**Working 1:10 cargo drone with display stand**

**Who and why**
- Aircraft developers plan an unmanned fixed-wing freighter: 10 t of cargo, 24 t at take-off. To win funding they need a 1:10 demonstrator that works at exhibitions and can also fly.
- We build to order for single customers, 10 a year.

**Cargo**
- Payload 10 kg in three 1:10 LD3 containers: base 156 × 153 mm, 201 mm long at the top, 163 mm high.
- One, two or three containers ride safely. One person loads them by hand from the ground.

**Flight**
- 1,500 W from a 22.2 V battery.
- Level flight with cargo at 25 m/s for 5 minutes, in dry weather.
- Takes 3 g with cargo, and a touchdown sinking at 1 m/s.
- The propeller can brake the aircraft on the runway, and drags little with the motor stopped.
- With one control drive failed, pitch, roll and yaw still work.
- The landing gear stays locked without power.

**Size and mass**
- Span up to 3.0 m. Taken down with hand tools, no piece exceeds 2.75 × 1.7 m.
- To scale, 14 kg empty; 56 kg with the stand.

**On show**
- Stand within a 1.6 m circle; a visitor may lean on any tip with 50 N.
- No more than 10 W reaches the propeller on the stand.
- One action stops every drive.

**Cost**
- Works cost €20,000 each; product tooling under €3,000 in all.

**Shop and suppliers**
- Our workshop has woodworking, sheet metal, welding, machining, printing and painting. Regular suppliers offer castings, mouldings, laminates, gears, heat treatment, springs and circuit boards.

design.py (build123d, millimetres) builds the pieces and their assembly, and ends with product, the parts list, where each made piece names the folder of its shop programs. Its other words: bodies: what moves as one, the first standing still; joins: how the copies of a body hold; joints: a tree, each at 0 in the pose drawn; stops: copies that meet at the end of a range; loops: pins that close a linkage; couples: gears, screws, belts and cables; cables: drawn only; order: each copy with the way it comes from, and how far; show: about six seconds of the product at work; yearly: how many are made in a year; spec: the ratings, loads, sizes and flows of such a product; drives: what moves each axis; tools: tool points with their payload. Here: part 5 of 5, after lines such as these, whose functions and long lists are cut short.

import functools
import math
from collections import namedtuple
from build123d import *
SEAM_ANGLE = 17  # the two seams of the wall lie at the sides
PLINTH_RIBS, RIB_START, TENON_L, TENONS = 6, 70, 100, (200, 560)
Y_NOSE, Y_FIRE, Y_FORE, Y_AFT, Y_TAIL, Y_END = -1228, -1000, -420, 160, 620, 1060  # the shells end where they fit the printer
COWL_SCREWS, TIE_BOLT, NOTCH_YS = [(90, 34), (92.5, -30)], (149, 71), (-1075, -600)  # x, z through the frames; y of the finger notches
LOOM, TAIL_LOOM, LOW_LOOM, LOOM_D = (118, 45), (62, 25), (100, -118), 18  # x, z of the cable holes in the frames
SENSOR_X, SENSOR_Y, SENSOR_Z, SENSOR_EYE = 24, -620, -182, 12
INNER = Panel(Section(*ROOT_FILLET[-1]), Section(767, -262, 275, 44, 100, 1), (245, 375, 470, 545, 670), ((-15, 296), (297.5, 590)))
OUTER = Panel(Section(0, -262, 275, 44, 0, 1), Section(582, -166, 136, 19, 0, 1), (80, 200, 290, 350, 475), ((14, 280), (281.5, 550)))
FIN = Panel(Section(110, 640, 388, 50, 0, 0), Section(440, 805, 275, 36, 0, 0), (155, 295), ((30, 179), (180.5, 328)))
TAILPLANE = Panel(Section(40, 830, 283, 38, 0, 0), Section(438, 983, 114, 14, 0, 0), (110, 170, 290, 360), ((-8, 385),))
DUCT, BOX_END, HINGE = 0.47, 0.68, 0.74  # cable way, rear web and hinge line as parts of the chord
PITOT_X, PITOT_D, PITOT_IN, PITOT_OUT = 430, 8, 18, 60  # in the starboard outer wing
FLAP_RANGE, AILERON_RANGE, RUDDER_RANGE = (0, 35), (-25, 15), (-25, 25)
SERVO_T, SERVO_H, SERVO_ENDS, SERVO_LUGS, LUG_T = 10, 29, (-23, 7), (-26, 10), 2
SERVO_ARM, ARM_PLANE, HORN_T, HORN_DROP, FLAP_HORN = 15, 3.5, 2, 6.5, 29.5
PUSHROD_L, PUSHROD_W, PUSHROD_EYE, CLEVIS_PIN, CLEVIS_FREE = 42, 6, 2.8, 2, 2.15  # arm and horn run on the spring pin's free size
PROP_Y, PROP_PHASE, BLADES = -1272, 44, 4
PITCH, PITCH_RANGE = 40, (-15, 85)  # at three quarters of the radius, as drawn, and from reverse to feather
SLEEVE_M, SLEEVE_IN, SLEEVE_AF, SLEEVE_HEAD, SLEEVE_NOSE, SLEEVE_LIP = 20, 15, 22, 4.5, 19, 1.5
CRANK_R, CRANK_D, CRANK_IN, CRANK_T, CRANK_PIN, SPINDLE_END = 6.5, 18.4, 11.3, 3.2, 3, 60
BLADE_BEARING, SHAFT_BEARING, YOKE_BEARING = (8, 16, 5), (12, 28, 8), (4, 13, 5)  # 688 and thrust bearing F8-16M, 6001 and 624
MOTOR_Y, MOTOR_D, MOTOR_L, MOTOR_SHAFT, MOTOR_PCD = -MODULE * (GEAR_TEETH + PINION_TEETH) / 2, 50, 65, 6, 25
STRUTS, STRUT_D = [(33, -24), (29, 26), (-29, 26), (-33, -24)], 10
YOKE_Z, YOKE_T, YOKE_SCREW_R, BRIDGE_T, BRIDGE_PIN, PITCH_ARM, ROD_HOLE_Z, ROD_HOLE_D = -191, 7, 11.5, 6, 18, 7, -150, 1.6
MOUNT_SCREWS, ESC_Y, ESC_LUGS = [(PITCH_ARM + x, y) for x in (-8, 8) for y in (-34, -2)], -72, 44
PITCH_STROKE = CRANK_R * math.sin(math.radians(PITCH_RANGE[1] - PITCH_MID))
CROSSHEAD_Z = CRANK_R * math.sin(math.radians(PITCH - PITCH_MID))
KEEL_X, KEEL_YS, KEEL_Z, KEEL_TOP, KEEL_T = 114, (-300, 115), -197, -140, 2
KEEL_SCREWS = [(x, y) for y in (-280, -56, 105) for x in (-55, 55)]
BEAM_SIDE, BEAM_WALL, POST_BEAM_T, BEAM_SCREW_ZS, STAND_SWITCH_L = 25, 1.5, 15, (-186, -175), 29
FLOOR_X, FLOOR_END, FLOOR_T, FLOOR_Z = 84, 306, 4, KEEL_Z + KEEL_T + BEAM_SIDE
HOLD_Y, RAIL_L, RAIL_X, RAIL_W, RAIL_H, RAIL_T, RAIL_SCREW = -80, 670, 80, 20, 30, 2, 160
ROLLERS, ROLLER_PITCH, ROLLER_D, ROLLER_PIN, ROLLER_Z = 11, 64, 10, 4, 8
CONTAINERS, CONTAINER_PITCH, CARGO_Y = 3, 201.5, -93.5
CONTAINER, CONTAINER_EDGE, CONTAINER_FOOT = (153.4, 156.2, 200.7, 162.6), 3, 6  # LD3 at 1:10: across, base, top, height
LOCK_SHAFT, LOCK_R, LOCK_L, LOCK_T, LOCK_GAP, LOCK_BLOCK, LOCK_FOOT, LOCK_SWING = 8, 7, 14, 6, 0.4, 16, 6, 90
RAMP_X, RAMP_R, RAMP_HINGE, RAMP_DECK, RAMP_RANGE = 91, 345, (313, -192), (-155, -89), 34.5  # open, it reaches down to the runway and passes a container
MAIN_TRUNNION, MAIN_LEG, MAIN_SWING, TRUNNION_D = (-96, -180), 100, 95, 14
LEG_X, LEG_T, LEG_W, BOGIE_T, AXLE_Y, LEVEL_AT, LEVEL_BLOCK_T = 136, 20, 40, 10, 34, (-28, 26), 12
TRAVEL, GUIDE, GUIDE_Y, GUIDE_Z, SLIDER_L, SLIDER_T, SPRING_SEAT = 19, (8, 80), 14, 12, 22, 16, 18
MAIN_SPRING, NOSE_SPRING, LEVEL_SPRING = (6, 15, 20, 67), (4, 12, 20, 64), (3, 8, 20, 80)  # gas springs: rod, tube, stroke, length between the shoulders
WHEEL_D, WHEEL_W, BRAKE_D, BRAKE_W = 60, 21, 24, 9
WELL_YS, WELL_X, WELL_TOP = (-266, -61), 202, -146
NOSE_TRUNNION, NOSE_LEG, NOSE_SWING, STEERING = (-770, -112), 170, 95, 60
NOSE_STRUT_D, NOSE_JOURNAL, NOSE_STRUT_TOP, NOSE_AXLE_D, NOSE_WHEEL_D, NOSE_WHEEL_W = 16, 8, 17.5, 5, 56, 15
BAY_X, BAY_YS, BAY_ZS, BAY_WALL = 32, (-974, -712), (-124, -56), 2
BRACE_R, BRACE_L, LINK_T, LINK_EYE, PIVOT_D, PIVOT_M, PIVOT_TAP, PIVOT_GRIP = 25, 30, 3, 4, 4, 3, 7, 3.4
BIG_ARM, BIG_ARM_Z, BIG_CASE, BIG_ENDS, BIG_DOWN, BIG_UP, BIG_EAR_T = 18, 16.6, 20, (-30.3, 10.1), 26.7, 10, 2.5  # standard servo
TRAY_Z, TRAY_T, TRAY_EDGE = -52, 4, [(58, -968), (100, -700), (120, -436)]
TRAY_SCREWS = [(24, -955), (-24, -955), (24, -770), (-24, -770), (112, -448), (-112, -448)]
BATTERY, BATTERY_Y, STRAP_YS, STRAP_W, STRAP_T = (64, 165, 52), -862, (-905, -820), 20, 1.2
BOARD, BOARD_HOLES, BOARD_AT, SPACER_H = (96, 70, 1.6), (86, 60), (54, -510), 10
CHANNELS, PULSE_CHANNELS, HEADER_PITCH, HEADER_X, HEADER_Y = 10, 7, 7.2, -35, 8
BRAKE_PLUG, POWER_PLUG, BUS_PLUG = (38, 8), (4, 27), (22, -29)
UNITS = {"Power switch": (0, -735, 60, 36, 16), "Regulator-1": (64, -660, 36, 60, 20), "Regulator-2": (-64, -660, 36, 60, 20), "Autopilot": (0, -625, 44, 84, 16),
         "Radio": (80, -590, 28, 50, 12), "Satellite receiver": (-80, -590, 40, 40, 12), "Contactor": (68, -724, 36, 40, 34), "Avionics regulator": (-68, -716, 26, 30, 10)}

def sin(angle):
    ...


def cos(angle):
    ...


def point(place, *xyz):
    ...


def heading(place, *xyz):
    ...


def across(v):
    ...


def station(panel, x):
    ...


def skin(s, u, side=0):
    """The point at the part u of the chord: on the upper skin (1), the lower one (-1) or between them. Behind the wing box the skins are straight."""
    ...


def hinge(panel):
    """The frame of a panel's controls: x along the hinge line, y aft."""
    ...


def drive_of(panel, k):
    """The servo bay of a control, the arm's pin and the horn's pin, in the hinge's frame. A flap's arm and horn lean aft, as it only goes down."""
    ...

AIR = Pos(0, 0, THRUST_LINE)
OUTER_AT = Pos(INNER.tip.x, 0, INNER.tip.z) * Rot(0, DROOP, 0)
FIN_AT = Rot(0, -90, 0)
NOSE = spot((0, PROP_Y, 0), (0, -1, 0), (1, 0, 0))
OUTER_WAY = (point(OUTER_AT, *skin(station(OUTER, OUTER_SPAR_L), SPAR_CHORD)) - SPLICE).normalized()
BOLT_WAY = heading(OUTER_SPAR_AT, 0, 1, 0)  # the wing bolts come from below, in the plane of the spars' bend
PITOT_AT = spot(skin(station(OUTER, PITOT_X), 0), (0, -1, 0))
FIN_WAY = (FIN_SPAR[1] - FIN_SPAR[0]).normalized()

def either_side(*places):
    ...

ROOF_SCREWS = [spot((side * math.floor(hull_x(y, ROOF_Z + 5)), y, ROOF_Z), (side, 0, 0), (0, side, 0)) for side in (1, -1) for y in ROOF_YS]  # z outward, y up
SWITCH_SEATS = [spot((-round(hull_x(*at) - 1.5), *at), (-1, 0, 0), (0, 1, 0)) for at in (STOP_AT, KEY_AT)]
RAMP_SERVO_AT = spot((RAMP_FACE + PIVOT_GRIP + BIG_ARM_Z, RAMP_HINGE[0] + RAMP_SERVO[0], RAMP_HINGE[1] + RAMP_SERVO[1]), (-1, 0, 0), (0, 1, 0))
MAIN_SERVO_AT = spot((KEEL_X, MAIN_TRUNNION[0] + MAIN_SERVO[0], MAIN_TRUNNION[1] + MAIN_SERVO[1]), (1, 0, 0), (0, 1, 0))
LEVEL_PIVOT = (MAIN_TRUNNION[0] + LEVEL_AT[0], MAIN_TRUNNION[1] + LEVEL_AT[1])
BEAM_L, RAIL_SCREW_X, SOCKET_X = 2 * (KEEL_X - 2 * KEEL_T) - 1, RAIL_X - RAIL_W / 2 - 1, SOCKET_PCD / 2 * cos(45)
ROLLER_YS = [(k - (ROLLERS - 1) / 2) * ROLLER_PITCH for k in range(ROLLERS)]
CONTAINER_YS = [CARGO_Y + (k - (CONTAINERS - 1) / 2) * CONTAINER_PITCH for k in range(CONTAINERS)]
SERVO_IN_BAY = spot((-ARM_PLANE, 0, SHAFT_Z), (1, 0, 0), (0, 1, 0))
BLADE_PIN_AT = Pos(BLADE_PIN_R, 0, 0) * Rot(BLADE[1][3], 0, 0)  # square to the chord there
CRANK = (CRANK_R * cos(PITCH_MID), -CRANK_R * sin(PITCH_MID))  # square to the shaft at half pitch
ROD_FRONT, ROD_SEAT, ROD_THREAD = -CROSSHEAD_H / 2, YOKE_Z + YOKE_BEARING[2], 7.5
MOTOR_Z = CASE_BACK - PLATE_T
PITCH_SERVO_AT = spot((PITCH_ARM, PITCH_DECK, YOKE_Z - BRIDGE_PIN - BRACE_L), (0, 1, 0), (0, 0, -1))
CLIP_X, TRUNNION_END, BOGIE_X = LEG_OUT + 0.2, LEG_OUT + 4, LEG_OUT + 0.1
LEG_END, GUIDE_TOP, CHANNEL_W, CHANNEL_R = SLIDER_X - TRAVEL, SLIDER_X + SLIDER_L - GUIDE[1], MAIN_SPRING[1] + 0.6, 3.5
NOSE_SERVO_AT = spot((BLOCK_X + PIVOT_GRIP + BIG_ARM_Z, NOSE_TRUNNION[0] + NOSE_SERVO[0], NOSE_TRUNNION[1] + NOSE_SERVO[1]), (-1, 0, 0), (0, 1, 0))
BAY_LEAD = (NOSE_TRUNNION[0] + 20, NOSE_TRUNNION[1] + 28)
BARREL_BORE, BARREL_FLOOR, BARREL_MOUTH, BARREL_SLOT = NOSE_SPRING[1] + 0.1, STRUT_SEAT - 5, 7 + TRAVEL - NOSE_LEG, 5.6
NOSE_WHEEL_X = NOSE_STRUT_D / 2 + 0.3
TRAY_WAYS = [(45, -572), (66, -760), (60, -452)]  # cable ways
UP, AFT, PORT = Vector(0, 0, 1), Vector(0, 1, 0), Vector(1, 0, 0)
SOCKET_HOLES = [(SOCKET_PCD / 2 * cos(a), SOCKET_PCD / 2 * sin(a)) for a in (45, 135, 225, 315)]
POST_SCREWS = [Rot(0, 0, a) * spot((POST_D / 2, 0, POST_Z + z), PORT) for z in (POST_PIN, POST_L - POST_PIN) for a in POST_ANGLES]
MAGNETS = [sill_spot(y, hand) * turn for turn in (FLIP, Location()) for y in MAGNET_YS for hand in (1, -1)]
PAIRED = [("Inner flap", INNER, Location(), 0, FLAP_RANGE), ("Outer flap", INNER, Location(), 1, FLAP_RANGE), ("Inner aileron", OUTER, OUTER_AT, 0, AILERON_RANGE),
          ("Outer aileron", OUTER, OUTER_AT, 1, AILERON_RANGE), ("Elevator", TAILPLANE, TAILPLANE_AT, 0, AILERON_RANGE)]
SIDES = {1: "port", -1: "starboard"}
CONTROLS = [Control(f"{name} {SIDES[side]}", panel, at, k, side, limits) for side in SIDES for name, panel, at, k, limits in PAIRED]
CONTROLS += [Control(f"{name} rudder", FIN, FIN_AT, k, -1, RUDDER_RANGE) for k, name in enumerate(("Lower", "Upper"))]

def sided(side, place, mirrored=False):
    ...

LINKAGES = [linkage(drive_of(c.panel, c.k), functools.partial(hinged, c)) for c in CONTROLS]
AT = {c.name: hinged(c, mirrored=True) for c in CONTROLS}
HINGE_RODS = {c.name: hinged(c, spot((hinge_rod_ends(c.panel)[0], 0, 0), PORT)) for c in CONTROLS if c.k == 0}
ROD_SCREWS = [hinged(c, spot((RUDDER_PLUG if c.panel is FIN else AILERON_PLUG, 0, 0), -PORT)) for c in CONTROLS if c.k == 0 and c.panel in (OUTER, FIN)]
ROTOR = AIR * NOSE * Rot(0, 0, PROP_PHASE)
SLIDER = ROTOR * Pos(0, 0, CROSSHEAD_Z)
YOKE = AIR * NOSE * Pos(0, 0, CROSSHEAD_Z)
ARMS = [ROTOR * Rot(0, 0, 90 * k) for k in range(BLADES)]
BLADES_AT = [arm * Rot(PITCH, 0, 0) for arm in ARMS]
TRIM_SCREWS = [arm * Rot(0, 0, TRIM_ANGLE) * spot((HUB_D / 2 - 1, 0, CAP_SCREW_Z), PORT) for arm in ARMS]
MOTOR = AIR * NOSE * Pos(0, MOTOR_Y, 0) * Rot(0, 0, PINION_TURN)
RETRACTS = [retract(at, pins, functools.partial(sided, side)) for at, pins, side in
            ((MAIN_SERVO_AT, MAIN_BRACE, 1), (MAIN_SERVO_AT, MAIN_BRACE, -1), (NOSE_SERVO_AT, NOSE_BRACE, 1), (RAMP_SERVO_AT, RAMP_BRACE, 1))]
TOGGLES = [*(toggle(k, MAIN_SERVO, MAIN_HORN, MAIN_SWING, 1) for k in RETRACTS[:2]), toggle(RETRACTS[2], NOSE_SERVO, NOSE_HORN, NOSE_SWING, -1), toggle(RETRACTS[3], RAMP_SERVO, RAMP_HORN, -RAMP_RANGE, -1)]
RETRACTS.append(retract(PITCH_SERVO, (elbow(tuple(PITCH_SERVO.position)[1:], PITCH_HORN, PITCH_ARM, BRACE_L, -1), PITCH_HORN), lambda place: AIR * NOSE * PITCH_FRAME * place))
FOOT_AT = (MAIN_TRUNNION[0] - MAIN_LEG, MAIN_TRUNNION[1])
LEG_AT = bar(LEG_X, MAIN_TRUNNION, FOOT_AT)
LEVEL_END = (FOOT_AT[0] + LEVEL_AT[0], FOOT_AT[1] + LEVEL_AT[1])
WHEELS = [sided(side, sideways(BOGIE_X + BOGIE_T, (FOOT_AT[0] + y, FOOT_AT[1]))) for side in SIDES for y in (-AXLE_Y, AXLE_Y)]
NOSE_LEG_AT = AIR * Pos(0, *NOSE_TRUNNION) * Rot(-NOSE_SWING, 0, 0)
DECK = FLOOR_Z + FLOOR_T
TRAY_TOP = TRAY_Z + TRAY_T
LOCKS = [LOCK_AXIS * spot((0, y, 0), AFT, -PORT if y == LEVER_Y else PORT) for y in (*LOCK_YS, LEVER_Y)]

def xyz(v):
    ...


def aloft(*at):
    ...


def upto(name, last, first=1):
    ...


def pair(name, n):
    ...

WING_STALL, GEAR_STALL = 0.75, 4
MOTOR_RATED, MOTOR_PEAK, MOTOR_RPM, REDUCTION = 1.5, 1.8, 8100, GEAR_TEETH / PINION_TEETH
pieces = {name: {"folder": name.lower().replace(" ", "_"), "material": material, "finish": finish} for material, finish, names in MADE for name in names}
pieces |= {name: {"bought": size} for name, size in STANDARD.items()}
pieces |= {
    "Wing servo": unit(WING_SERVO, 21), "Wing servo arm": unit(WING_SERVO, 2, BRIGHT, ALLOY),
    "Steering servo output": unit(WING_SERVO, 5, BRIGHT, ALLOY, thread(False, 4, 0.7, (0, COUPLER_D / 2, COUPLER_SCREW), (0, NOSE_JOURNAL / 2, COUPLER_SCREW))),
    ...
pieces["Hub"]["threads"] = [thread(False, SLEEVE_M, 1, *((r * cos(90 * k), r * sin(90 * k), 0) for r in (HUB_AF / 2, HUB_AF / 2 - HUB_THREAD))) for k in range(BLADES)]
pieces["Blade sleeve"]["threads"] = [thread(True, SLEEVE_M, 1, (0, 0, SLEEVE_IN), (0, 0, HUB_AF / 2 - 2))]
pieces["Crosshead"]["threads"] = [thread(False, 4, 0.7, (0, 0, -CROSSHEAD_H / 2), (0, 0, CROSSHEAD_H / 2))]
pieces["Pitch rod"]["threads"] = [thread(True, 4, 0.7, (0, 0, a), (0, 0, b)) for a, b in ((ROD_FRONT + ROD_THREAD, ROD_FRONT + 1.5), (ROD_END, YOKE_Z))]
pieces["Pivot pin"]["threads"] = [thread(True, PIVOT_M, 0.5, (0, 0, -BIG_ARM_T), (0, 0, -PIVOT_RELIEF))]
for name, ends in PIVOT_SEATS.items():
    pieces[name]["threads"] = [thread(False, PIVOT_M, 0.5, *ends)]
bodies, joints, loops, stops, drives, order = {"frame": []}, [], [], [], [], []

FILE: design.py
joins = [
    *([piece, disc, "glue"] for piece in upto("Plinth rib", PLINTH_RIBS) + upto("Plinth wall", 2) for disc in ("Plinth base-1", "Plinth former-1")),
    ["Plinth top-1", "Plinth former-1", "glue"], *([foot, "Plinth base-1", "glue"] for foot in upto("Foot", PLINTH_RIBS)),
    *([f"{a}-1", f"{b}-1", "glue"] for a, b in (
        ("Firewall", "Forward belly"), ("Forward belly", "Cargo barrier"), ("Cargo barrier", "Centre belly"), ("Centre belly", "Hold frame"), ("Hold frame", "Aft belly"), ("Aft belly", "Tail frame"),
        ("Tail frame", "Tail cone"), ("Aft deck", "Aft belly"), ("Aft deck", "Tail cone"), ("Aft deck", "Hold frame"), ("Aft deck", "Tail frame"),
        ("Keel", "Centre belly"), ("Main spar", "Wing centre"), ("Rear spar", "Wing centre"), ("Fin spar", "Tail cone"), ("Fin", "Fin spar"), ("Fin", "Tail cone"),
        ("Fin cap", "Fin spar"), ("Fin cap", "Fin"), ("Tail spar", "Fin cap"), ("Trunnion", "Keel"), ("Air data probe", "Outer wing starboard"))),
    ["Horn bush-3", "Ramp-1", "glue"], ["Gear seal-1", "Gear case-1", "press"], ["Tail seal-1", "Motor plate-1", "press"], ["Motor seal-1", "Motor plate-1", "press"],
    *([insert, "Wing centre-1", "press"] for insert in upto("Roof insert", len(ROOF_SCREWS))), *([f"Container lid-{n}", f"Container-{n}", "snap"] for n in range(1, CONTAINERS + 1)),
    *([piece, "Keel-1", "glue"] for piece in upto("Floor beam", 2) + upto("Servo nut plate", 4)),
    *([f"Joint dowel-{n}", piece, "glue"] for n, piece in ((5, "Tail cone-1"), (6, "Fin-1"))),
    # The sensors and the units on the tray stick on foam tape, which peels off; the straps close on themselves
    *([name, "Forward belly-1", "glue"] for name in ("Altimeter-1", "Camera-1")),
    *([name, "Equipment tray-1", "glue"] for name in ("Power switch-1", "Regulator-1", "Regulator-2", "Autopilot-1", "Radio-1", "Satellite receiver-1", "Contactor-1", "Avionics regulator-1")),
    *([strap, "Battery-1", "tie"] for strap in upto("Battery strap", 2)),
    *([f"Container-{n}", f"Cargo roller-{k}", "rests"] for n, y in enumerate(CONTAINER_YS, 1) for k, v in enumerate(ROLLER_YS, 1) if abs(HOLD_Y + v - y) < CONTAINER[1] / 2 - CONTAINER_EDGE),
    *([grommet, "Firewall-1", "snap"] for grommet in upto("Grommet", 2)), *([pin, "Aft belly-1", "press"] for pin in upto("Ramp pin", 2)), *([pin, "Gear case-1", "press"] for pin in upto("Case dowel", 2)),
    *([ring, "Bearing housing-1", "press"] for ring in upto("Shaft bearing outer", 2)), *([f"Magnet-{n}", f"Magnet-{n + 8}", "magnet"] for n in range(1, 9))]
MAGNET_SEATS = {"Lower cowl-1": 1, "Forward belly-1": 5, "Upper cowl-1": 9, "Nose hatch-1": 13}
joins += [[magnet, shell, "glue"] for shell, n in MAGNET_SEATS.items() for magnet in upto("Magnet", n + 3, n)]
for n, side in enumerate(SIDES.values(), 1):
    inner, outer = (f"{name} wing {side}-1" for name in ("Inner", "Outer"))
    joins += [[a, b, "glue"] for a, b in (
        (inner, "Main spar-1"), (inner, "Rear spar-1"), (inner, "Wing centre-1"), (f"Splice bush-{n}", "Main spar-1"), (outer, f"Outer spar-{n}"), (f"Joint dowel-{2 * n - 1}", inner),
        (f"Joint dowel-{2 * n}", "Fin cap-1"), (f"Level block-{n}", "Trunnion-1"), (f"Level block-{n}", f"Level post-{n}"))]


def joint(name, on, members, at, axis, limits=None, kind="hinge", **more):
    """A joint, and the body of the same name that it moves."""
    bodies[name] = members
    joints.append({"name": name, "type": kind, "on": on, "moves": name, "at": xyz(at), "axis": xyz(axis), **({"range": list(limits)} if limits else {}), **more})


def close(a, b, at, axis, **more):
    loops.append({"between": [a, b], "at": xyz(at), "axis": xyz(axis), **more})


def driven(name, by, rated, peak, speed):
    drives.append({"joint": name, "by": by, "rated": rated, "peak": peak, "speed": speed, "brake": False})


def servo_rating(stall, ratio):
    """Rated and peak torque at the joint, where the linkage gears down least. A servo gives a third of its stall torque for long."""
    return round(stall * ratio / 3, 2), round(stall * ratio, 2)


def wing_servo_drive(name, n, axis):
    k = LINKAGES[n - 1]
    joint(f"{name} servo", "frame", [f"Wing servo arm-{n}"], k.arm.position, axis)
    joint(f"{name} pushrod", f"{name} servo", [f"Pushrod-{n}", *pair("Clevis pin", n)], k.pushrod.position, axis)
    close(f"{name} pushrod", name, point(k.pushrod, PUSHROD_L, 0, 0), axis)
    joins.extend([pin, f"Pushrod-{n}", "press"] for pin in pair("Clevis pin", n))


def gear_servo_link(name, n, brace, axis, limits=None, **more):
    k = RETRACTS[n - 1]
    joint(f"{name} servo", "frame", [f"Gear servo arm-{n}", f"Pivot pin-{2 * n - 1}"], k.arm.position, axis, limits, **more)
    joint(f"{name} brace", f"{name} servo", brace, k.brace.position, axis)
    close(f"{name} brace", name, point(k.brace, BRACE_L, 0, 0), axis)


def stopped(name, at, *between):
    stops.append({"joint": name, "at": at, "between": list(between)})


def locking_drive(name, n, **more):
    """The servo turns its arm from lock to lock, and the leg or ramp follows through its whole swing."""
    k, pins = TOGGLES[n - 1], pair("Brace stop pin", n)
    gear_servo_link(name, n, [f"Lock brace-{n}", *pins], k.axis, (0, k.turn), **more)
    driven(f"{name} servo", [f"Gear servo-{n}", f"Gear servo arm-{n}"], *servo_rating(GEAR_STALL, 1), 180)
    for pin, at in zip(pins, (0, k.turn)):
        stopped(f"{name} servo", at, f"Gear servo arm-{n}", pin)
        joins.append([pin, f"Lock brace-{n}", "press"])


# Flying controls: a positive angle puts the trailing edge down, or a rudder's to starboard
for n, c in enumerate(CONTROLS, 1):
    name, axis = c.name.lower(), -heading(AT[c.name], 1, 0, 0)
    joint(name, "frame", [f"{c.name}-1"], point(AT[c.name], c.side * sum(c.panel.controls[c.k]) / 2, 0, 0), axis, c.limits)
    wing_servo_drive(name, n, axis)
    driven(name, [f"Wing servo-{n}", f"Wing servo arm-{n}"], *servo_rating(WING_STALL, 0.95 * math.hypot(*drive_of(c.panel, c.k).horn) / SERVO_ARM), 200)

# Propeller, with its pitch turned through the hollow shaft
ROTOR_SETS = ("Hub bolt", "Spinner screw", "Skirt screw", "Blade sleeve", "Sleeve shim", "Thrust bearing housing washer", "Thread-locked balance screw")
BLADE_SETS = ("Blade", "Blade spindle", "Crank pin", "Blade pin", "Spindle shim", "Thrust bearing shaft washer")
joint("propeller", "frame", ["Propeller shaft-1", "Hub-1", "Hub cap-1", "Spinner-1", "Spinner skirt-1", "Key-1", "Propeller gear-1", "Thread-locked shaft nut-1", "Bearing spacer-1", *upto("Shaft bearing inner", 2),
                             *upto("Blade bearing outer", 2 * BLADES), *(copy for name in ROTOR_SETS for copy in upto(name, BLADES))], ROTOR.position, -AFT)
joint("motor", "frame", ["Motor rotor-1", "Pinion-1", "Pinion screw-1"], point(MOTOR, 0, 0, MOTOR_Z), -AFT)
driven("propeller", ["Motor stator-1", "Motor rotor-1"], round(MOTOR_RATED * REDUCTION, 2), round(MOTOR_PEAK * REDUCTION, 2), round(6 * MOTOR_RPM / REDUCTION))
for k, at in enumerate(BLADES_AT, 1):
    joint(f"blade {k}", "propeller", [*(f"{name}-{k}" for name in BLADE_SETS), *pair("Blade bearing inner", k)], point(at, SLEEVE_IN, 0, 0), heading(at, 1, 0, 0),
          [end - PITCH for end in PITCH_RANGE] if k == 1 else None)
    close("pitch rod", f"blade {k}", point(at, CRANK_IN - 4, *CRANK), heading(at, 1, 0, 0), type="slot", along=xyz(heading(ARMS[k - 1], 0, 1, 0)))
    joins += [[f"Crank pin-{k}", f"Blade spindle-{k}", "press"], [f"Blade pin-{k}", f"Blade spindle-{k}", "press"], [f"Blade-{k}", f"Blade spindle-{k}", "glue"],
              *([ring, f"Blade sleeve-{k}", "press"] for ring in pair("Blade bearing outer", k))]
joint("pitch rod", "propeller", ["Crosshead-1", "Pitch rod-1", "Yoke bearing inner-1", "Yoke shim-1", "Pitch rod nut-1"], SLIDER.position, -AFT, [end - CROSSHEAD_Z for end in (-PITCH_STROKE, PITCH_STROKE)], "slide")
joint("pitch yoke", "frame", ["Pitch yoke-1", "Yoke bearing outer-1", "Pitch bridge-1", "Pivot pin-10", *upto("Yoke screw", 2)], point(YOKE, *STRUTS[1], YOKE_Z), -AFT, [end - CROSSHEAD_Z for end in (-PITCH_STROKE, PITCH_STROKE)], "slide")
close("pitch yoke", "pitch rod", point(YOKE, 0, 0, YOKE_Z + YOKE_BEARING[2] / 2), AFT)
gear_servo_link("pitch yoke", 5, ["Brace-1"], UP)
PITCH_RATIO = math.sqrt((CRANK_R ** 2 - PITCH_STROKE ** 2) / (PITCH_ARM ** 2 - PITCH_STROKE ** 2))
driven("blade 1", ["Gear servo-5", "Gear servo arm-5"], *servo_rating(GEAR_STALL, PITCH_RATIO), 200)  # for the four blades together

# Landing gear and ramp: a positive angle lowers them
for n, (hand, side) in enumerate(SIDES.items(), 1):
    leg, slider, beam, link_, level = (f"{name} {side}" for name in ("main gear", "main strut", "wheel beam", "level link", "level rod"))
    level_end = aloft(hand * (BOGIE_X - PIVOT_GRIP / 2), *LEVEL_END)
    joint(leg, "frame", [f"Main leg-{n}", f"Leg bush-{n}", f"Horn bush-{n}", f"Main gas spring tube-{n}", f"Pivot pin-{2 * n}"], aloft(hand * (LEG_X + LEG_T / 2), *MAIN_TRUNNION), PORT)
    locking_drive(leg, n, after={slider: 0, level: 0})  # off the ground, both gas springs are fully out
    down = {f"{leg} servo": TOGGLES[n - 1].turn}
    joint(slider, leg, [f"Leg slider-{n}", f"Main gas spring rod-{n}", f"Beam bolt-{n}", *pair("Guide rod", n)], point(sided(hand, LEG_AT), LEG_END, 0, GUIDE_Z), AFT, (0, TRAVEL), "slide",
          holds_by=[f"Main gas spring tube-{n}", f"Main gas spring rod-{n}"], after=down | {level: 0})
    stopped(slider, TRAVEL, f"Leg slider-{n}", f"Main leg-{n}")
    joint(beam, slider, [f"Wheel beam-{n}", f"Beam bush-{n}", f"Pivot pin-{10 + 2 * n}", *pair("Wheel brake", n), *pair("Thread-locked axle screw", n)], aloft(hand * (BOGIE_X + BOGIE_T / 2), *FOOT_AT), PORT)
    joint(link_, "frame", [f"Level link-{n}"], aloft(hand * (BOGIE_X - PIVOT_GRIP / 2), *LEVEL_PIVOT), PORT)
    joint(level, link_, [f"Level rod-{n}"], level_end, AFT, (0, LEVEL_SPRING[2]), "slide", holds_by=[f"Level link-{n}", f"Level rod-{n}"], after=down | {slider: TRAVEL})
    close(level, beam, level_end, PORT)
    for k, end in ((2 * n - 1, "front"), (2 * n, "rear")):
        joint(f"{end} wheel {side}", beam, [f"Wheel hub-{k}", f"Main tyre-{k}"], point(WHEELS[k - 1], 0, 0, BRAKE_W + WHEEL_W / 2), PORT)
    joins += [[f"Leg bush-{n}", f"Main leg-{n}", "press"], [f"Beam bush-{n}", f"Wheel beam-{n}", "press"],
              [f"Horn bush-{n}", f"Main leg-{n}", "glue"], [f"Leg stop pin-{n}", f"Level block-{n}", "press"], *([guide, f"Leg slider-{n}", "press"] for guide in pair("Guide rod", n)),
              [f"Trunnion clip-{n}", "Trunnion-1", "snap"], [f"Axle clip-{n}", "Nose axle-1", "snap"], [f"Strut bush-{n}", "Nose trunnion-1", "press"]]
LEG_UP, LEG_AFT, STEERING_SERVO = heading(NOSE_LEG_AT, 0, 0, 1), heading(NOSE_LEG_AT, 0, 1, 0), len(LINKAGES) + 1
joint("nose gear", "frame", ["Nose trunnion-1", "Pivot pin-6", "Steering mount-1", f"Wing servo-{STEERING_SERVO}", *pair("Lug screw", STEERING_SERVO),
                             *(copy for name in ("Nose pivot bolt", "Strut bush", "Steering mount screw") for copy in upto(name, 2))], NOSE_LEG_AT.position, PORT)
locking_drive("nose gear", 3)
joint("steering", "nose gear", ["Nose strut-1", "Steering screw-1", "Steering servo output-1", "Nose gas spring tube-1", "Eye pin-1"], NOSE_LEG_AT.position, LEG_UP, (-STEERING, STEERING),
      after={"nose gear servo": TOGGLES[2].turn})
joint("nose strut", "steering", ["Nose piston-1", "Thread-locked piston screw-1", "Nose gas spring rod-1", "Nose axle-1", *upto("Axle clip", 2)], point(NOSE_LEG_AT, 0, 0, BARREL_MOUTH), LEG_UP, (0, TRAVEL), "slide",
      holds_by=["Nose gas spring tube-1", "Nose gas spring rod-1"], after={"nose gear servo": TOGGLES[2].turn})
stopped("nose strut", 0, "Thread-locked piston screw-1", "Nose strut-1")
stopped("nose strut", TRAVEL, "Nose piston-1", "Nose strut-1")
driven("steering", [f"Wing servo-{STEERING_SERVO}", "Steering servo output-1"], *servo_rating(WING_STALL, 1), 300)
joins += [["Nose axle-1", "Nose piston-1", "glue"], ["Eye pin-1", "Nose strut-1", "press"]]
for n, (hand, side) in enumerate(SIDES.items(), 1):
    joint(f"nose wheel {side}", "nose strut", [f"Nose wheel-{n}"], point(NOSE_LEG_AT, hand * (NOSE_WHEEL_X + NOSE_WHEEL_W / 2), 0, -NOSE_LEG), PORT)
joint("ramp", "frame", ["Ramp-1", "Horn bush-3", "Pivot pin-8"], aloft(0, *RAMP_HINGE), -PORT)
locking_drive("ramp", 4)

# The cargo locks are turned by hand, through the open ramp; a wave washer keeps them where they are set
joint("cargo lock", "frame", ["Lock shaft-1", "Lock wave washer-1", "Lock shim-1", *upto("Cargo lock", len(LOCKS)), *upto("Lock pin", len(LOCKS))], LOCKS[1].position, -AFT, (0, LOCK_SWING),
      holds_by=["Lock shim-1", f"Lock bearing-{CONTAINERS}"])
stopped("cargo lock", 0, "Cargo lock-1", "Roller rail-2")
stopped("cargo lock", LOCK_SWING, f"Cargo lock-{len(LOCKS)}", "Roller rail-2")
joins += [[f"Lock pin-{n}", piece, "press"] for n in range(1, len(LOCKS) + 1) for piece in (f"Cargo lock-{n}", "Lock shaft-1")]


# Order of assembly

def put(names, way=None, travel=30, **more):
    return {"put": [names] if isinstance(names, str) else names, **({"from": xyz(way), "travel": travel} if way is not None else {}), **more}


def group(name, steps, way=None, travel=30, **more):
    return [{"group": name, "steps": steps}, put(f"@{name}", way, travel, **more)]


def out(place):
    return heading(place, 0, 0, 1)


def with_magnets(shell, way):
    n = MAGNET_SEATS[shell]
    return [put(shell), put(upto("Magnet", n + 3, n), way * out(MAGNETS[n - 1]) * (1 if n > 8 else -1), 6)]


def servo_on(seat, n):
    up = out(LINKAGES[n - 1].bay)
    return [put(seat), put([f"Wing servo-{n}", f"Wing servo arm-{n}"], up), put(pair("Lug screw", n), up, 10)]


def link_up(n, way):
    k = LINKAGES[n - 1]
    return [put(f"Pushrod-{n}", way, 25), put(pair("Clevis pin", n), out(k.pins[0]), 8)]


def hang(pin, *numbers):
    """Hangs a panel's controls and links their servos. A flap's rod goes in from the tip, the others from the root."""
    first = CONTROLS[numbers[0] - 1]
    steps = [put(f"{CONTROLS[n - 1].name}-1", heading(AT[CONTROLS[n - 1].name], 0, 1, 0), 60) for n in numbers]
    steps.append(put(pin, out(HINGE_RODS[first.name]) * (1 if first.panel is INNER else -1), 620))
    for n in numbers:
        cover, down = f"Servo cover port-{n}" if n <= len(PAIRED) else f"Servo cover starboard-{n - len(PAIRED)}", -out(LINKAGES[n - 1].bay)
        steps += [*group(f"servo {n}", servo_on(cover, n), down), put(pair("Cover screw", n), down, 10), *link_up(n, down)]
    return steps


def root_stack(k):
    """What lies in a blade's sleeve, from its lip inward."""
    radial = lambda n: [f"Blade bearing inner-{n}", f"Blade bearing outer-{n}"]
    return radial(2 * k), f"Sleeve shim-{k}", [f"Thrust bearing {half} washer-{k}" for half in ("housing", "shaft")], f"Spindle shim-{k}", radial(2 * k - 1)


def lock_brace(n, pins, *steps, way=PORT, travel=30):
    return group(f"lock brace {n}", [put(f"Lock brace-{n}"), put(pair("Brace stop pin", n), pins, 8), *steps], way, travel)


def post_screws(end):
    return [put(f"Thread-locked post screw-{n}", out(POST_SCREWS[n - 1])) for n in (2 * end - 1, 2 * end)]


lock_steps = [put("Lock shaft-1")]
for n, at in enumerate(LOCKS, 1):
    behind = [f"Lock bearing-{n}"] * (n <= CONTAINERS) + ["Lock shim-1", "Lock wave washer-1"] * (n == CONTAINERS)
    lock_steps += [put(f"Cargo lock-{n}", AFT, 450), put(f"Lock pin-{n}", heading(at, 0, 1, 0), 16), *(put(name, AFT, 450) for name in behind)]
RADIALS = [heading(arm, 1, 0, 0) for arm in ARMS]
order += [
    *group("base", [put("Plinth base-1"), put("Post socket-1", UP), put(upto("Base washer", 4), -UP), put(upto("Base screw", 4), -UP), put(upto("Base nut", 4), UP), put(upto("Foot", PLINTH_RIBS), -UP)]),
    put("Post-1", UP, 80), *post_screws(1), put(upto("Plinth rib", PLINTH_RIBS), UP), put("Plinth former-1", UP, 340),
    *(put(f"Plinth wall-{n}", (-way * sin(SEAM_ANGLE), way * cos(SEAM_ANGLE), 0), 720) for n, way in ((1, 1), (2, -1))), put("Plinth top-1", UP, 320),
    put("Post socket-2", UP, 80), *post_screws(2),
    *group("centre fuselage", [
        put("Centre belly-1"),
        *group("keel", [put("Keel-1"), put(upto("Servo nut plate", 4), UP, 60), put(upto("Post beam", 2), UP, 70), put(upto("Thread-locked beam screw", 4), PORT),
                        put(upto("Thread-locked beam screw", 8, 5), -PORT)], UP, 380),
        put(upto("Keel screw", len(KEEL_SCREWS)), UP), put(upto("Floor beam", 2), UP, 300)], UP, 80),
    *(put(f"{name}-{n}", path=[xyz(-UP * 32), [8 * x, 0, 0]]) for name in ("Socket washer", "Thread-locked socket screw") for n, (x, _) in enumerate(SOCKET_HOLES, 1)), put("Trunnion-1", PORT, 340)]

for n, (hand, side) in enumerate(SIDES.items(), 1):
    way = PORT * hand
    order += [
        put([f"Gear servo-{n}", f"Gear servo arm-{n}"], way, 80), put(upto("Nylon-patch main servo screw", 4 * n, 4 * n - 3), way, 12), put(f"Level post-{n}", way, 60), put(f"Post nut-{n}", -way, 10),
        *group(f"level block {side}", [put(f"Level block-{n}"), put(f"Leg stop pin-{n}", way)], way, 50), put(f"Trunnion spacer-{n}", way, 50),
        *lock_brace(n, -way, put(f"Pivot pin-{2 * n}", -way), put(f"Horn bush-{n}", way), way=way, travel=50), put(f"Pivot pin-{2 * n - 1}", way, 50),
        *group(f"leg {side}", [
            put(f"Main leg-{n}"), put(f"Leg bush-{n}", way), put([f"Main gas spring tube-{n}", f"Main gas spring rod-{n}"], -AFT, 60),
            *group(f"slider {side}", [put(f"Leg slider-{n}"), put(pair("Guide rod", n), AFT)], -AFT, 50)], way, 50),
        put(f"Trunnion clip-{n}", -AFT, 18),
        *group(f"beam {side}", [put(f"Wheel beam-{n}"), put(f"Beam bush-{n}", way), put([f"Level link-{n}", f"Level rod-{n}"], -way), put(f"Pivot pin-{10 + 2 * n}", -way)], way),
        put(f"Beam bolt-{n}", way), put(f"Pivot pin-{9 + 2 * n}", way), *(put([f"{name}-{k}" for name in ("Wheel brake", "Wheel hub", "Main tyre")], way) for k in (2 * n - 1, 2 * n)),
        put(f"Thread-locked axle screw-{2 * n - 1}", -AFT, 18), put(f"Thread-locked axle screw-{2 * n}", path=[xyz(AFT * 25), xyz(-UP * 60)]), put(f"Gear fairing {side}-1", way, 120), put(pair("Fairing screw", n), -UP)]
order += [
    put("Hold frame-1", AFT),
    *group("aft fuselage", [put("Aft belly-1"), put(["Gear servo-4", "Gear servo arm-4"], -PORT, 45), put(upto("Ear screw", 8, 5), -PORT, 14),
                            put(["Stop button-1", "Arming switch-1"], -PORT, 40), put(upto("Panel nut", 2), PORT, 40)], AFT),
    put("Cargo floor-1", -AFT, 760), put("Stand switch-1", UP, 300),
    *group("roller track", [put("Roller rail-1"), put(upto("Rail tie", 2), -PORT), put(upto("Tie screw", 4), PORT), put(upto("Cargo roller", ROLLERS), -PORT), put("Roller rail-2", -PORT),
                            put(upto("Tie screw", 8, 5), -PORT), put(upto("End stop washer", 2), UP), put(upto("End stop screw", 2), UP), put(upto("Rail strip", 2), UP),
                            put(upto("Strip screw", 6), PORT), put(upto("Strip screw", 9, 7), -PORT)], -AFT, 720),
    put(upto("Rail screw", 4), UP, 16), put("Cargo barrier-1", -AFT),
    *group("forward fuselage", [
        *with_magnets("Forward belly-1", 1), put(["Altimeter-1", "Camera-1"], UP, 300),
        *group("nose gear", [
            put("Nose gear bay-1"),
            *group("nose leg", [
                put("Nose trunnion-1"), put("Strut bush-1", -LEG_UP), put("Strut bush-2", LEG_UP), put("Nose strut-1", -LEG_UP, 60),
                put([f"Wing servo-{STEERING_SERVO}", "Steering servo output-1"], LEG_UP), put("Steering screw-1", -LEG_AFT), put("Steering mount-1", LEG_AFT), put(upto("Steering mount screw", 2), LEG_AFT),
                put(pair("Lug screw", STEERING_SERVO), -LEG_AFT), *lock_brace(3, PORT), put("Pivot pin-6", PORT),
                *group("nose piston", [put("Nose piston-1"), put(["Nose gas spring tube-1", "Nose gas spring rod-1"], LEG_UP)], -LEG_UP, 115), put("Eye pin-1", -PORT),
                put("Thread-locked piston screw-1", LEG_AFT), put("Nose axle-1", PORT, 40),
                put("Nose wheel-1", PORT), put("Nose wheel-2", -PORT), put(upto("Axle clip", 2), -LEG_AFT, 10)], -UP, 80),
            put("Nose pivot bolt-1", PORT), put("Nose pivot bolt-2", -PORT), put(["Gear servo-3", "Gear servo arm-3"], PORT, 40), put(upto("Ear screw", 4), PORT), put("Pivot pin-5", -PORT, 9)], UP, 220),
        put(upto("Bay screw", 4), UP, 14),
        *group("tray", [
            put("Equipment tray-1"), put(upto("Board spacer", 8), UP), put(upto("Spacer screw", 8), -UP), put(upto("Servo board", 2), UP), put(upto("Board screw", 8), UP),
            put(["Power switch-1", "Regulator-1", "Regulator-2", "Autopilot-1", "Radio-1", "Satellite receiver-1", "Contactor-1", "Avionics regulator-1", "Battery-1"], UP),
            put(upto("Battery strap", 2), in_place="wound")], UP, 160),
        put(upto("Tray screw", len(TRAY_SCREWS)), UP, 16)], -AFT),
    put(upto("Barrier bolt", 2), -AFT, 15), put(upto("Barrier nut", 2), AFT, 10),
    *group("power plant", [
        put("Firewall-1"), put(upto("Grommet", 2), -AFT, 10), put(upto("Engine strut", 4), -AFT), put(upto("Thread-locked strut screw", 4), AFT), put("Speed controller-1", -AFT, 140), put(upto("Controller screw", 2), -AFT, 12),
        put("Pitch servo mount-1", -AFT, 160), put(upto("Mount screw", len(MOUNT_SCREWS)), AFT, 12), put(["Gear servo-5", "Gear servo arm-5"], path=[xyz(UP * 30), xyz(-AFT * 160)]), put(upto("Ear screw", 12, 9), UP, 12),
        *group("yoke", [put("Pitch yoke-1"), put(["Yoke bearing inner-1", "Yoke bearing outer-1"], AFT), put("Pitch bridge-1", AFT), put(upto("Yoke screw", 2), -AFT), put("Brace-1", -UP), put("Pivot pin-10", -UP)], -AFT, 140),
        put("Pivot pin-9", UP, 12),
        *group("gearbox", [
            put("Bearing housing-1"), put(["Shaft bearing inner-1", "Shaft bearing outer-1"], AFT, 60), put("Bearing spacer-1", AFT, 50), put(["Shaft bearing inner-2", "Shaft bearing outer-2"], AFT),
            *group("gear case", [put("Gear case-1"), put("Gear seal-1", -AFT), put("Breather-1", UP)], AFT), put(upto("Housing screw", 4), -AFT), put(upto("Case dowel", 2), AFT), put("Propeller shaft-1", -AFT, 90),
            put("Key-1", path=[xyz(heading(ROTOR, 4, 0, 0)), xyz(AFT * 30)]), put("Propeller gear-1", AFT), put("Thread-locked shaft nut-1", AFT),
            *group("motor", [put("Motor plate-1"), put(["Tail seal-1", "Motor seal-1"], AFT), put(["Motor stator-1", "Motor rotor-1"], AFT), put(upto("Motor screw", 4), -AFT),
                             put("Pinion-1", -AFT), put("Pinion screw-1", heading(MOTOR, 1, 0, 0), 10)], AFT)], -AFT, 80),
        put(upto("Case bolt", 4), -AFT, 45)], -AFT),
    *group("lower cowl", with_magnets("Lower cowl-1", 1), -AFT, 280),
    *(put(f"Cowl screw-{n}", path=[xyz(AFT * 20), xyz(-PORT * x / 2), xyz(UP * 120)]) for n, (x, _) in enumerate(either_side(*COWL_SCREWS), 1)),
    *group("propeller", [
        put("Hub-1"), *group("pitch rod", [put("Pitch rod-1"), put("Crosshead-1", -AFT)], AFT),
        *(step for k, way in enumerate(RADIALS, 1) for step in group(f"spindle {k}", [
            put(f"Blade sleeve-{k}"), *(put(names, -way, 20) for names in root_stack(k)), put(f"Blade spindle-{k}", -way, 50), put(f"Crank pin-{k}", -way)], way, 40)),
        put("Spinner skirt-1", AFT, 230), put(upto("Skirt screw", BLADES), AFT),
        *(step for k, way in enumerate(RADIALS, 1) for step in (put(f"Blade-{k}", way, 40), put(f"Blade pin-{k}", out(BLADES_AT[k - 1] * BLADE_PIN_AT), 18)))], -AFT, 220),
    put("Hub cap-1", -AFT), put(upto("Hub bolt", BLADES), -AFT, 45), *(put(f"Thread-locked balance screw-{k}", out(at), 14) for k, at in enumerate(TRIM_SCREWS, 1)),
    put("Spinner-1", -AFT, 40), *(put(f"Spinner screw-{k}", way, 12) for k, way in enumerate(RADIALS, 1)),
    *(put(name, path=[xyz(AFT * (ROD_THREAD - k)), xyz(UP * 20)]) for k, name in enumerate(("Yoke shim-1", "Pitch rod nut-1"))), *group("upper cowl", with_magnets("Upper cowl-1", -1), UP, 120),
    put("Tail frame-1", AFT), put("Tail cone-1", AFT), put(upto("Tail cone screw", 2), -AFT, 16),
    # The containers go in by the ramp's opening and roll up to the end stops; in use they come up the open ramp
    *(step for n, y in enumerate(CONTAINER_YS, 1) for step in group(f"container {n}", [put(f"Container-{n}"), put(f"Container lid-{n}", UP)], path=[xyz(AFT * (RAMP_HINGE[0] + 130 - y)), xyz(-UP * 220)])),
    *group("cargo locks", lock_steps, path=[xyz(-PORT * 14), xyz(UP * 90), xyz(-AFT * 90), xyz(UP * 180)]), put(upto("Lock bearing screw", CONTAINERS), -PORT, 22),
    *group("ramp", [put("Ramp-1"), put("Horn bush-3", PORT), *lock_brace(4, PORT), put("Pivot pin-8", PORT)], path=[xyz((AFT - UP) * 20), xyz(-PORT * 0.6), xyz((AFT - UP) * 70)],
           turn={"at": xyz(aloft(0, *RAMP_HINGE)), "axis": xyz(-PORT), "angle": 30}),
    put("Ramp pin-1", PORT, 110), put("Ramp pin-2", -PORT, 110), put("Pivot pin-7", -PORT, 12),
    put("Aft deck-1", UP, 120), *group("roof", [put("Wing centre-1"), put(upto("Roof insert", 3), PORT, 10), put(upto("Roof insert", 6, 4), -PORT, 10)], UP, 120),
    put(upto("Roof screw", 3), PORT, 14), put(upto("Roof screw", 6, 4), -PORT, 14), put("Main spar-1", PORT, 1000), put("Rear spar-1", PORT, 450)]
for n, (hand, side) in enumerate(SIDES.items(), 1):
    way, first = PORT * hand, (n - 1) * len(PAIRED)
    order += [
        *group(f"inner wing {side}", [put(f"Inner wing {side}-1"), *hang(f"Flap hinge rod-{n}", first + 1, first + 2)], way, 620), put(f"Splice bush-{n}", way, 80), put(f"Joint dowel-{2 * n - 1}", way),
        *group(f"outer wing {side}", [put(f"Outer wing {side}-1"), *hang(f"Aileron hinge rod-{n}", first + 3, first + 4), put(f"Hinge rod screw-{n}", out(ROD_SCREWS[n - 1]), 15),
                                      put(f"Outer spar-{n}", -OUTER_WAY if hand > 0 else -across(OUTER_WAY), 380)], way, 90),
        put(f"Wing screw-{n}", BOLT_WAY if hand > 0 else across(BOLT_WAY), 45)]
order += [
    put("Air data probe-1", -AFT), put("Fin spar-1", FIN_WAY, 140), put("Joint dowel-5", FIN_WAY), put("Fin-1", FIN_WAY, 420), *hang("Rudder hinge rod-1", len(CONTROLS) - 1, len(CONTROLS)),
    put("Hinge rod screw-3", out(ROD_SCREWS[2]), 20), put("Joint dowel-6", FIN_WAY), put("Fin cap-1", FIN_WAY, 60), put("Tail spar-1", PORT, 230)]
for n, (hand, side) in enumerate(SIDES.items(), 1):
    order += [put(f"Joint dowel-{2 * n}", PORT * hand), *group(f"tailplane {side}", [put(f"Tailplane {side}-1"), *hang(f"Elevator hinge rod-{n}", n * len(PAIRED))], PORT * hand, 150),
              put(f"Tailplane screw-{n}", -UP, 15)]
order += group("hatch", with_magnets("Nose hatch-1", -1), UP, 120)

# Rails: 22.2 V 82 A from the battery, through the main switch and its 100 A fuse, to the contactor and the speed controller, and through a 10 A fuse each to the two regulators (7 A);
#   7.4 V 25 A from each regulator to its servo board, which takes 18.2 A to port and 15.9 A to starboard with every servo stalled, and fuses each servo by itself (2 A, bus servos 4 A);
#   7.4 V 3 A from the avionics regulator, ahead of the main switch, to the autopilot, with the port rail as its second supply; 5 V 1 A from the autopilot to radio, receiver, probe, altimeter and camera.
# Motor: speed controller, three phase leads of 68 A; its lead from the autopilot sets the governor and brings the speed back. The main switch reports the battery's volts, current and temperature.
# Port board, pulse channels 1 to 6: two flaps, two ailerons, elevator, lower rudder; bus channels 8 to 10: main gear, nose gear, ramp; its brake output: both port wheels.
# Starboard board, 1 to 7: two flaps, two ailerons, elevator, upper rudder, steering; 8 and 9: main gear, blade pitch; its brake output: both starboard wheels.
# Each servo has its own position sensor and a three-core lead; a bus lead joins each board to the autopilot. The bus servos report their angle, and so tell when gear and ramp are locked.
# Stop: one contact of the button opens the main switch, which cuts every drive. The other lies in the contactor's coil circuit, in series with the arming key and the stand switch.
# The servo leads have plugs at each servo, at the wing's root and bend and at the tailplane's root; each is drawn as one length
Stop = namedtuple("Stop", "at way body", defaults=(None, "frame"))
SERVO_LEAD, BOARD_TOP = 3, TRAY_TOP + SPACER_H + BOARD[2]
cables = []


def cable(d, *stops, side=1, end=(), finish="black rubber"):
    """Stops are written for the port side, the end as it is. A way that is left out follows the neighbours."""
    stops = [stop if isinstance(stop, Stop) else Stop(stop) for stop in stops]
    flip = lambda v: v if v is None else Vector(v) if side > 0 else across(Vector(v))
    stops = [Stop(flip(stop.at), flip(stop.way), stop.body) for stop in stops] + list(end)
    ways = [stop.way if stop.way is not None else (stops[k + 1].at - stop.at).normalized() + (stop.at - stops[k - 1].at).normalized() for k, stop in enumerate(stops)]
    cables.append({"d": d, "finish": finish, "through": [[stop.body, xyz(aloft(*stop.at)), xyz(Vector(way).normalized())] for stop, way in zip(stops, ways)]})


def plug(side, x, y):
    """Down into a plug of that side's board."""
    return [Stop(Vector(side * BOARD_AT[0] + x, BOARD_AT[1] + y, BOARD_TOP + z), -UP) for z in (16, 0.5)]


def channel(side, k):
    return plug(side, HEADER_X + k * HEADER_PITCH, HEADER_Y)


def on_unit(name, face, shift=0, way=1):
    """Out of (1) or into (-1) that face of a unit on the tray, so far along it."""
    x, y, wide, long, high = UNITS[name]
    return Stop(Vector(x + face.X * wide / 2, y + face.Y * long / 2, TRAY_TOP + (high if face.Z else min(8, high / 2))) + (AFT if face.X else PORT) * shift, face * way)


def lane(k):
    """Where a lead lies in its loom."""
    return Vector(cos(60 * k), cos(60 * k), sin(60 * k)) * (SERVO_LEAD + 0.4)


def through_frame(y, hole, k):
    return Stop(Vector(hole[0], y, hole[1]) + lane(k), -AFT)


def down_duct(panel, place, start, k):
    a, b = (point(place, *skin(s, DUCT)) for s in (panel.root, panel.tip))
    return [Stop(point(place, *skin(station(panel, x), DUCT)) + lane(k), a - b) for x in (*panel.ribs[::-1], panel.root.x) if x < start]


def up_to_board(side, k, end):
    x, y = TRAY_WAYS[2]
    return [Stop(Vector(side * (x + 4 * cos(60 * k)), y + 4 * sin(60 * k), z), UP) for z in (TRAY_Z - 8, TRAY_TOP + 12)] + [Stop(Vector((side * x + end[0].at.X) / 2, y - 17, BOARD_TOP + 32))] + end


def turned_back(servo):
    """A standard servo's lead leaves at the end with the shaft."""
    return [Stop(point(servo, BIG_ENDS[1], 0, -20), AFT), Stop(point(servo, BIG_ENDS[1], 0, -20) + Vector(0, 12, 12), UP), Stop(point(servo, BIG_ENDS[1], 0, -20) + UP * 24, -AFT)]


def along_hold(side, k, end):
    return dict(side=side, end=[Stop(Vector(side * LOW_LOOM[0], y, LOW_LOOM[1]) + lane(k), -AFT) for y in (Y_FORE + 60, Y_FORE)] + up_to_board(side, k, end))


for n, c in enumerate(CONTROLS):
    side, k = (c.side, n % len(PAIRED)) if c.panel is not FIN else (1 - 2 * c.k, len(PAIRED))
    bay = Location(hinge(c.panel)) * drive_of(c.panel, c.k).bay
    socket = bay * SERVO_IN_BAY * Pos(-15, 0, -SERVO_H)
    route = [Stop(point(c.at * socket, 0, 0, 0), heading(c.at * socket, 0, 0, -1)), *down_duct(c.panel, c.at, socket.position.X - 15, k)]
    if c.panel is FIN:
        route = [Stop(stop.at if side < 0 else across(stop.at), stop.way if side < 0 else across(stop.way)) for stop in route]
    if c.panel is OUTER:
        route += down_duct(INNER, Location(), INNER.tip.x, k)
    if c.panel is TAILPLANE:
        route += down_duct(FIN, Pos(4, 0, 0) * FIN_AT, FIN.tip.x + 1, k)
        route.insert(-len(FIN.ribs) - 1, Stop(point(FIN_AT, *skin(FIN.tip, DUCT)) + Vector(4, 0, 0) + lane(k), -FIN_WAY))
    if c.panel in (FIN, TAILPLANE):
        route += [Vector(8, 812, 62) + lane(k), Vector(28, 770, 28) + lane(k), through_frame(Y_TAIL, TAIL_LOOM, k), through_frame(Y_AFT, LOOM, k)]
    else:
        route += [Vector(128, -118, 105) + lane(k), through_frame(-210, LOOM, k)]
    cable(SERVO_LEAD, *route, through_frame(Y_FORE, LOOM, k), side=side, end=channel(side, k))

for hand, side in SIDES.items():
    cable(SERVO_LEAD, *turned_back(MAIN_SERVO_AT), (102, -215, -150), **along_hold(hand, 0, channel(hand, 7)))
    for k, way in ((1, -1), (2, 1)):  # a brake lead is tied on the axes of beam and leg, so that no span grows as they turn; it bows as the strut closes
        x, (y, z), (y1, _) = BOGIE_X + BOGIE_T + 2 + 2.2 * k, FOOT_AT, MAIN_TRUNNION
        beam, slider, leg = (f"{name} {side}" for name in ("wheel beam", "main strut", "main gear"))
        cable(2, Stop((x, y + way * (AXLE_Y - BRAKE_D / 2), z), -AFT * way, beam), Stop((x + 4.3, y, z), UP, beam), Stop((x, y + 8, z + 17), AFT + UP, slider), Stop((x, y1 - 22, z + 17), AFT - UP * 0.4, leg),
              Stop((x, y1, z), AFT, leg), Stop((x, y1 + 24, z + 18), UP), Stop((x - 14, y1 + 24, z + 37), -PORT), Stop((140, y1 + 18 + 2.5 * k, WELL_TOP - 1.5), -PORT), Stop((120, y1 - 14, -122 + 2.5 * k), -AFT),
              **along_hold(hand, k, plug(hand, *BRAKE_PLUG)))
    x, y, wide, long, high = UNITS["Regulator-1"]
    switch_y, level = UNITS["Power switch"][1], TRAY_TOP + 8
    finish = "red rubber" if hand > 0 else "black rubber"
    cable(5.5, Stop((10, BATTERY_Y + BATTERY[1] / 2, level), AFT), Stop((10, switch_y - 18, level), AFT), side=hand, finish=finish)
    feed = [on_unit("Contactor", -AFT), Stop((52, switch_y - 60, level), -AFT)] if hand > 0 else [on_unit("Power switch", PORT), Stop((52, switch_y - 24, level), -AFT)]
    cable(5.5, *feed, Stop((58, Y_FIRE, -42), -AFT), Stop((58, Y_FIRE - 22, -42), -AFT), Stop((42, Y_FIRE - 44, -57), (-1, 0, -1)),
          Stop((26, Y_FIRE - 21.5, ESC_Y), AFT), side=hand, finish=finish)
    cable(4, Stop((20, switch_y + 18, level), AFT), Stop((x - wide / 2, y - 20, level), PORT), side=hand)
    for pole, colour in ((-2.5, "red rubber"), (2.5, "black rubber")):
        cable(2.8, Stop((x + hand * pole - 6, y + long / 2, level), AFT), (x + hand * pole - 8, -570, -8), side=hand, end=plug(hand, POWER_PLUG[0] - 1.4 * pole, POWER_PLUG[1]), finish=colour)
    cable(3, Stop((12, -583, level), AFT), (26, -548, -5), side=hand, end=plug(hand, *BUS_PLUG))
    cable(3, Stop((22, -600, level), PORT), Stop((63 + 3 * hand, -600, level), PORT), side=hand)
    cable(3, Stop((12, -600, TRAY_TOP + 16), UP), (28, -586, -16), Stop((*TRAY_WAYS[0], TRAY_TOP), -UP), Stop((SENSOR_X, SENSOR_Y, SENSOR_Z + 20), -UP), side=hand)
cable(SERVO_LEAD, *turned_back(RAMP_SERVO_AT), Stop((106, Y_AFT, -116), -AFT), Stop((104, -60, -112), -AFT), **along_hold(1, 3, channel(1, 9)))
cable(SERVO_LEAD, Stop(point(NOSE_SERVO_AT, BIG_ENDS[1], 0, -20), AFT), Stop((62, -520, -92), AFT), end=up_to_board(1, 4, channel(1, 8)))
cable(SERVO_LEAD, Stop(point(AIR.inverse() * NOSE_LEG_AT, -12, -SERVO_T / 2, NOSE_STRUT_TOP + 24), -LEG_AFT, "nose gear"), Stop((-BAY_X, *BAY_LEAD), -PORT), Stop((-62, -700, -88), AFT), Stop((-62, -520, -92), AFT),
      end=up_to_board(-1, 4, channel(-1, 6)))
cable(SERVO_LEAD, Stop(point(NOSE * PITCH_SERVO_AT, BIG_ENDS[1], 0, -20), AFT), Stop((-4, -1010, -45), -PORT), Stop((-46, -1028, -36), -PORT), Stop((-63, -1010, -36), AFT), Stop((-63, Y_FIRE + 10, -36), AFT),
      Stop((-50, -560, 20), AFT), end=channel(-1, 8))
for x in (-7, 0, 7):
    cable(4.5, Stop((x, Y_FIRE - 21.5, ESC_Y - 5), -AFT), Stop((x, -1122, -76), -AFT), Stop((x, PROP_Y - MOTOR_Z + 6, MOTOR_Y - MOTOR_D / 2), UP - AFT * 0.5))
cable(3, on_unit("Regulator-1", -PORT, 5), on_unit("Autopilot", PORT, -30, -1))
cable(5.5, on_unit("Power switch", PORT), on_unit("Contactor", -PORT, -11, -1), finish="red rubber")
cable(2, on_unit("Power switch", PORT, 11), on_unit("Contactor", -PORT, 0, -1))
cable(3, on_unit("Power switch", -PORT, 12), on_unit("Avionics regulator", PORT, -7, -1))
cable(3, on_unit("Avionics regulator", UP), (-44, -696, -16), on_unit("Autopilot", -AFT, -14, -1))
cable(3, on_unit("Power switch", AFT, -6), on_unit("Autopilot", -AFT, -6, -1))
cable(2, Stop((0, BATTERY_Y + BATTERY[1] / 2, TRAY_TOP + 8), AFT), on_unit("Power switch", -AFT, 0, -1))
cable(2, Stop((0, -667, TRAY_TOP + 10), -AFT), (22, -715, -20), Stop((46, -780, -22), -AFT), Stop((64, Y_FIRE, -36), -AFT), (56, -1056, -58), Stop((32, Y_FIRE - 21.5, ESC_Y - 10), AFT))
stop_back, key_back = (point(seat, 0, 0, -30) for seat in SWITCH_SEATS)
cable(3, Stop(stop_back, PORT), (stop_back + key_back) / 2 + PORT * 22, Stop(key_back + AFT * 3, -PORT))
cable(3, Stop(across(key_back) - AFT * 3, -PORT), (108, 200, 32), through_frame(Y_AFT, LOOM, 0), Stop((104, -300, -100), -AFT), through_frame(Y_FORE, LOW_LOOM, 4), Stop((70, -720, -78), -AFT),
      Stop((*TRAY_WAYS[1], TRAY_Z), UP), (44, -748, 0), on_unit("Power switch", UP, 15, -1), side=-1)
cable(2, Stop((0, -SOCKET_X, KEEL_Z + STAND_SWITCH_L), UP), Stop((0, -SOCKET_X - 16, FLOOR_Z), -UP), Stop((70, -70, FLOOR_Z - 10), PORT), Stop((98, -76, -140), UP), Stop((102, -130, -106), -AFT),
      through_frame(Y_FORE, LOW_LOOM, 5), Stop((70, -720, -78), -AFT), Stop((*TRAY_WAYS[1], TRAY_Z), UP), (44, -756, 0), on_unit("Power switch", UP, 15, -1))
cable(3, Stop(point(OUTER_AT * PITOT_AT, 0, 0, -PITOT_IN), AFT), point(OUTER_AT, *skin(station(OUTER, PITOT_X - 62), 0.22)), *down_duct(OUTER, OUTER_AT, PITOT_X - 15, 4), *down_duct(INNER, Location(), INNER.tip.x, 4), Vector(128, -118, 105) + lane(4),
      *(Stop((LOOM[0], y, LOOM[1]), -AFT) for y in (-210, Y_FORE)), (40, -590, 20), on_unit("Autopilot", UP, 10, -1), side=-1)


def all_at(word, angle, other=None):
    return {c.name.lower(): angle if c.side > 0 or other is None else other for c in CONTROLS if word in c.name.lower()}


GEAR_DOWN = {f"{name} servo": k.turn for name, k in zip(("main gear port", "main gear starboard", "nose gear"), TOGGLES)}


def struts_at(travel):
    return {"nose strut": travel, **{f"{name} {side}": travel for name in ("main strut", "level rod") for side in SIDES.values()}}


product = {
    "name": "High-payload cargo fixed-wing drone, working 1:10 demonstrator on its stand",
    "yearly": 10,
    "pieces": pieces, "bodies": bodies, "joins": joins, "joints": joints, "loops": loops, "stops": stops, "drives": drives,
    "couples": [{"follows": "motor", "drive": "propeller", "ratio": -REDUCTION, "between": ["Pinion-1", "Propeller gear-1"]}],
    "tools": [{"on": "Cargo floor-1", "at": xyz(aloft(0, HOLD_Y, DECK)), "payload_kg": 10}],
    "cables": cables, "order": order,
    "show": [
        {"move": {"propeller": 540, "blade 1": -20, **all_at("aileron", 15, -25), **all_at("rudder", 25), **all_at("elevator", -25)}, "seconds": 1.2, "steady": True},
        {"move": {"propeller": 1080, **all_at("aileron", -25, 15), **all_at("rudder", -25), **all_at("elevator", 15)}, "seconds": 1.2, "steady": True},
        {"move": {"propeller": 1620, **all_at("aileron", 0), **all_at("rudder", 0), **all_at("elevator", 0), **all_at("flap", FLAP_RANGE[1]), **GEAR_DOWN, **struts_at(0)}, "seconds": 1.4, "steady": True},
        {"move": {"propeller": 1980, "blade 1": PITCH_RANGE[0] - PITCH, "steering": 40, **GEAR_DOWN, **struts_at(TRAVEL)}, "seconds": 1, "steady": True},
        {"move": {"propeller": 2160, "blade 1": PITCH_RANGE[1] - PITCH, "steering": 0, "ramp servo": TOGGLES[3].turn, "cargo lock": LOCK_SWING, **GEAR_DOWN, **struts_at(0)}, "seconds": 1.4}],
    "spec": {"grams": 56000, "volts": 22.2, "watts": 1500}}
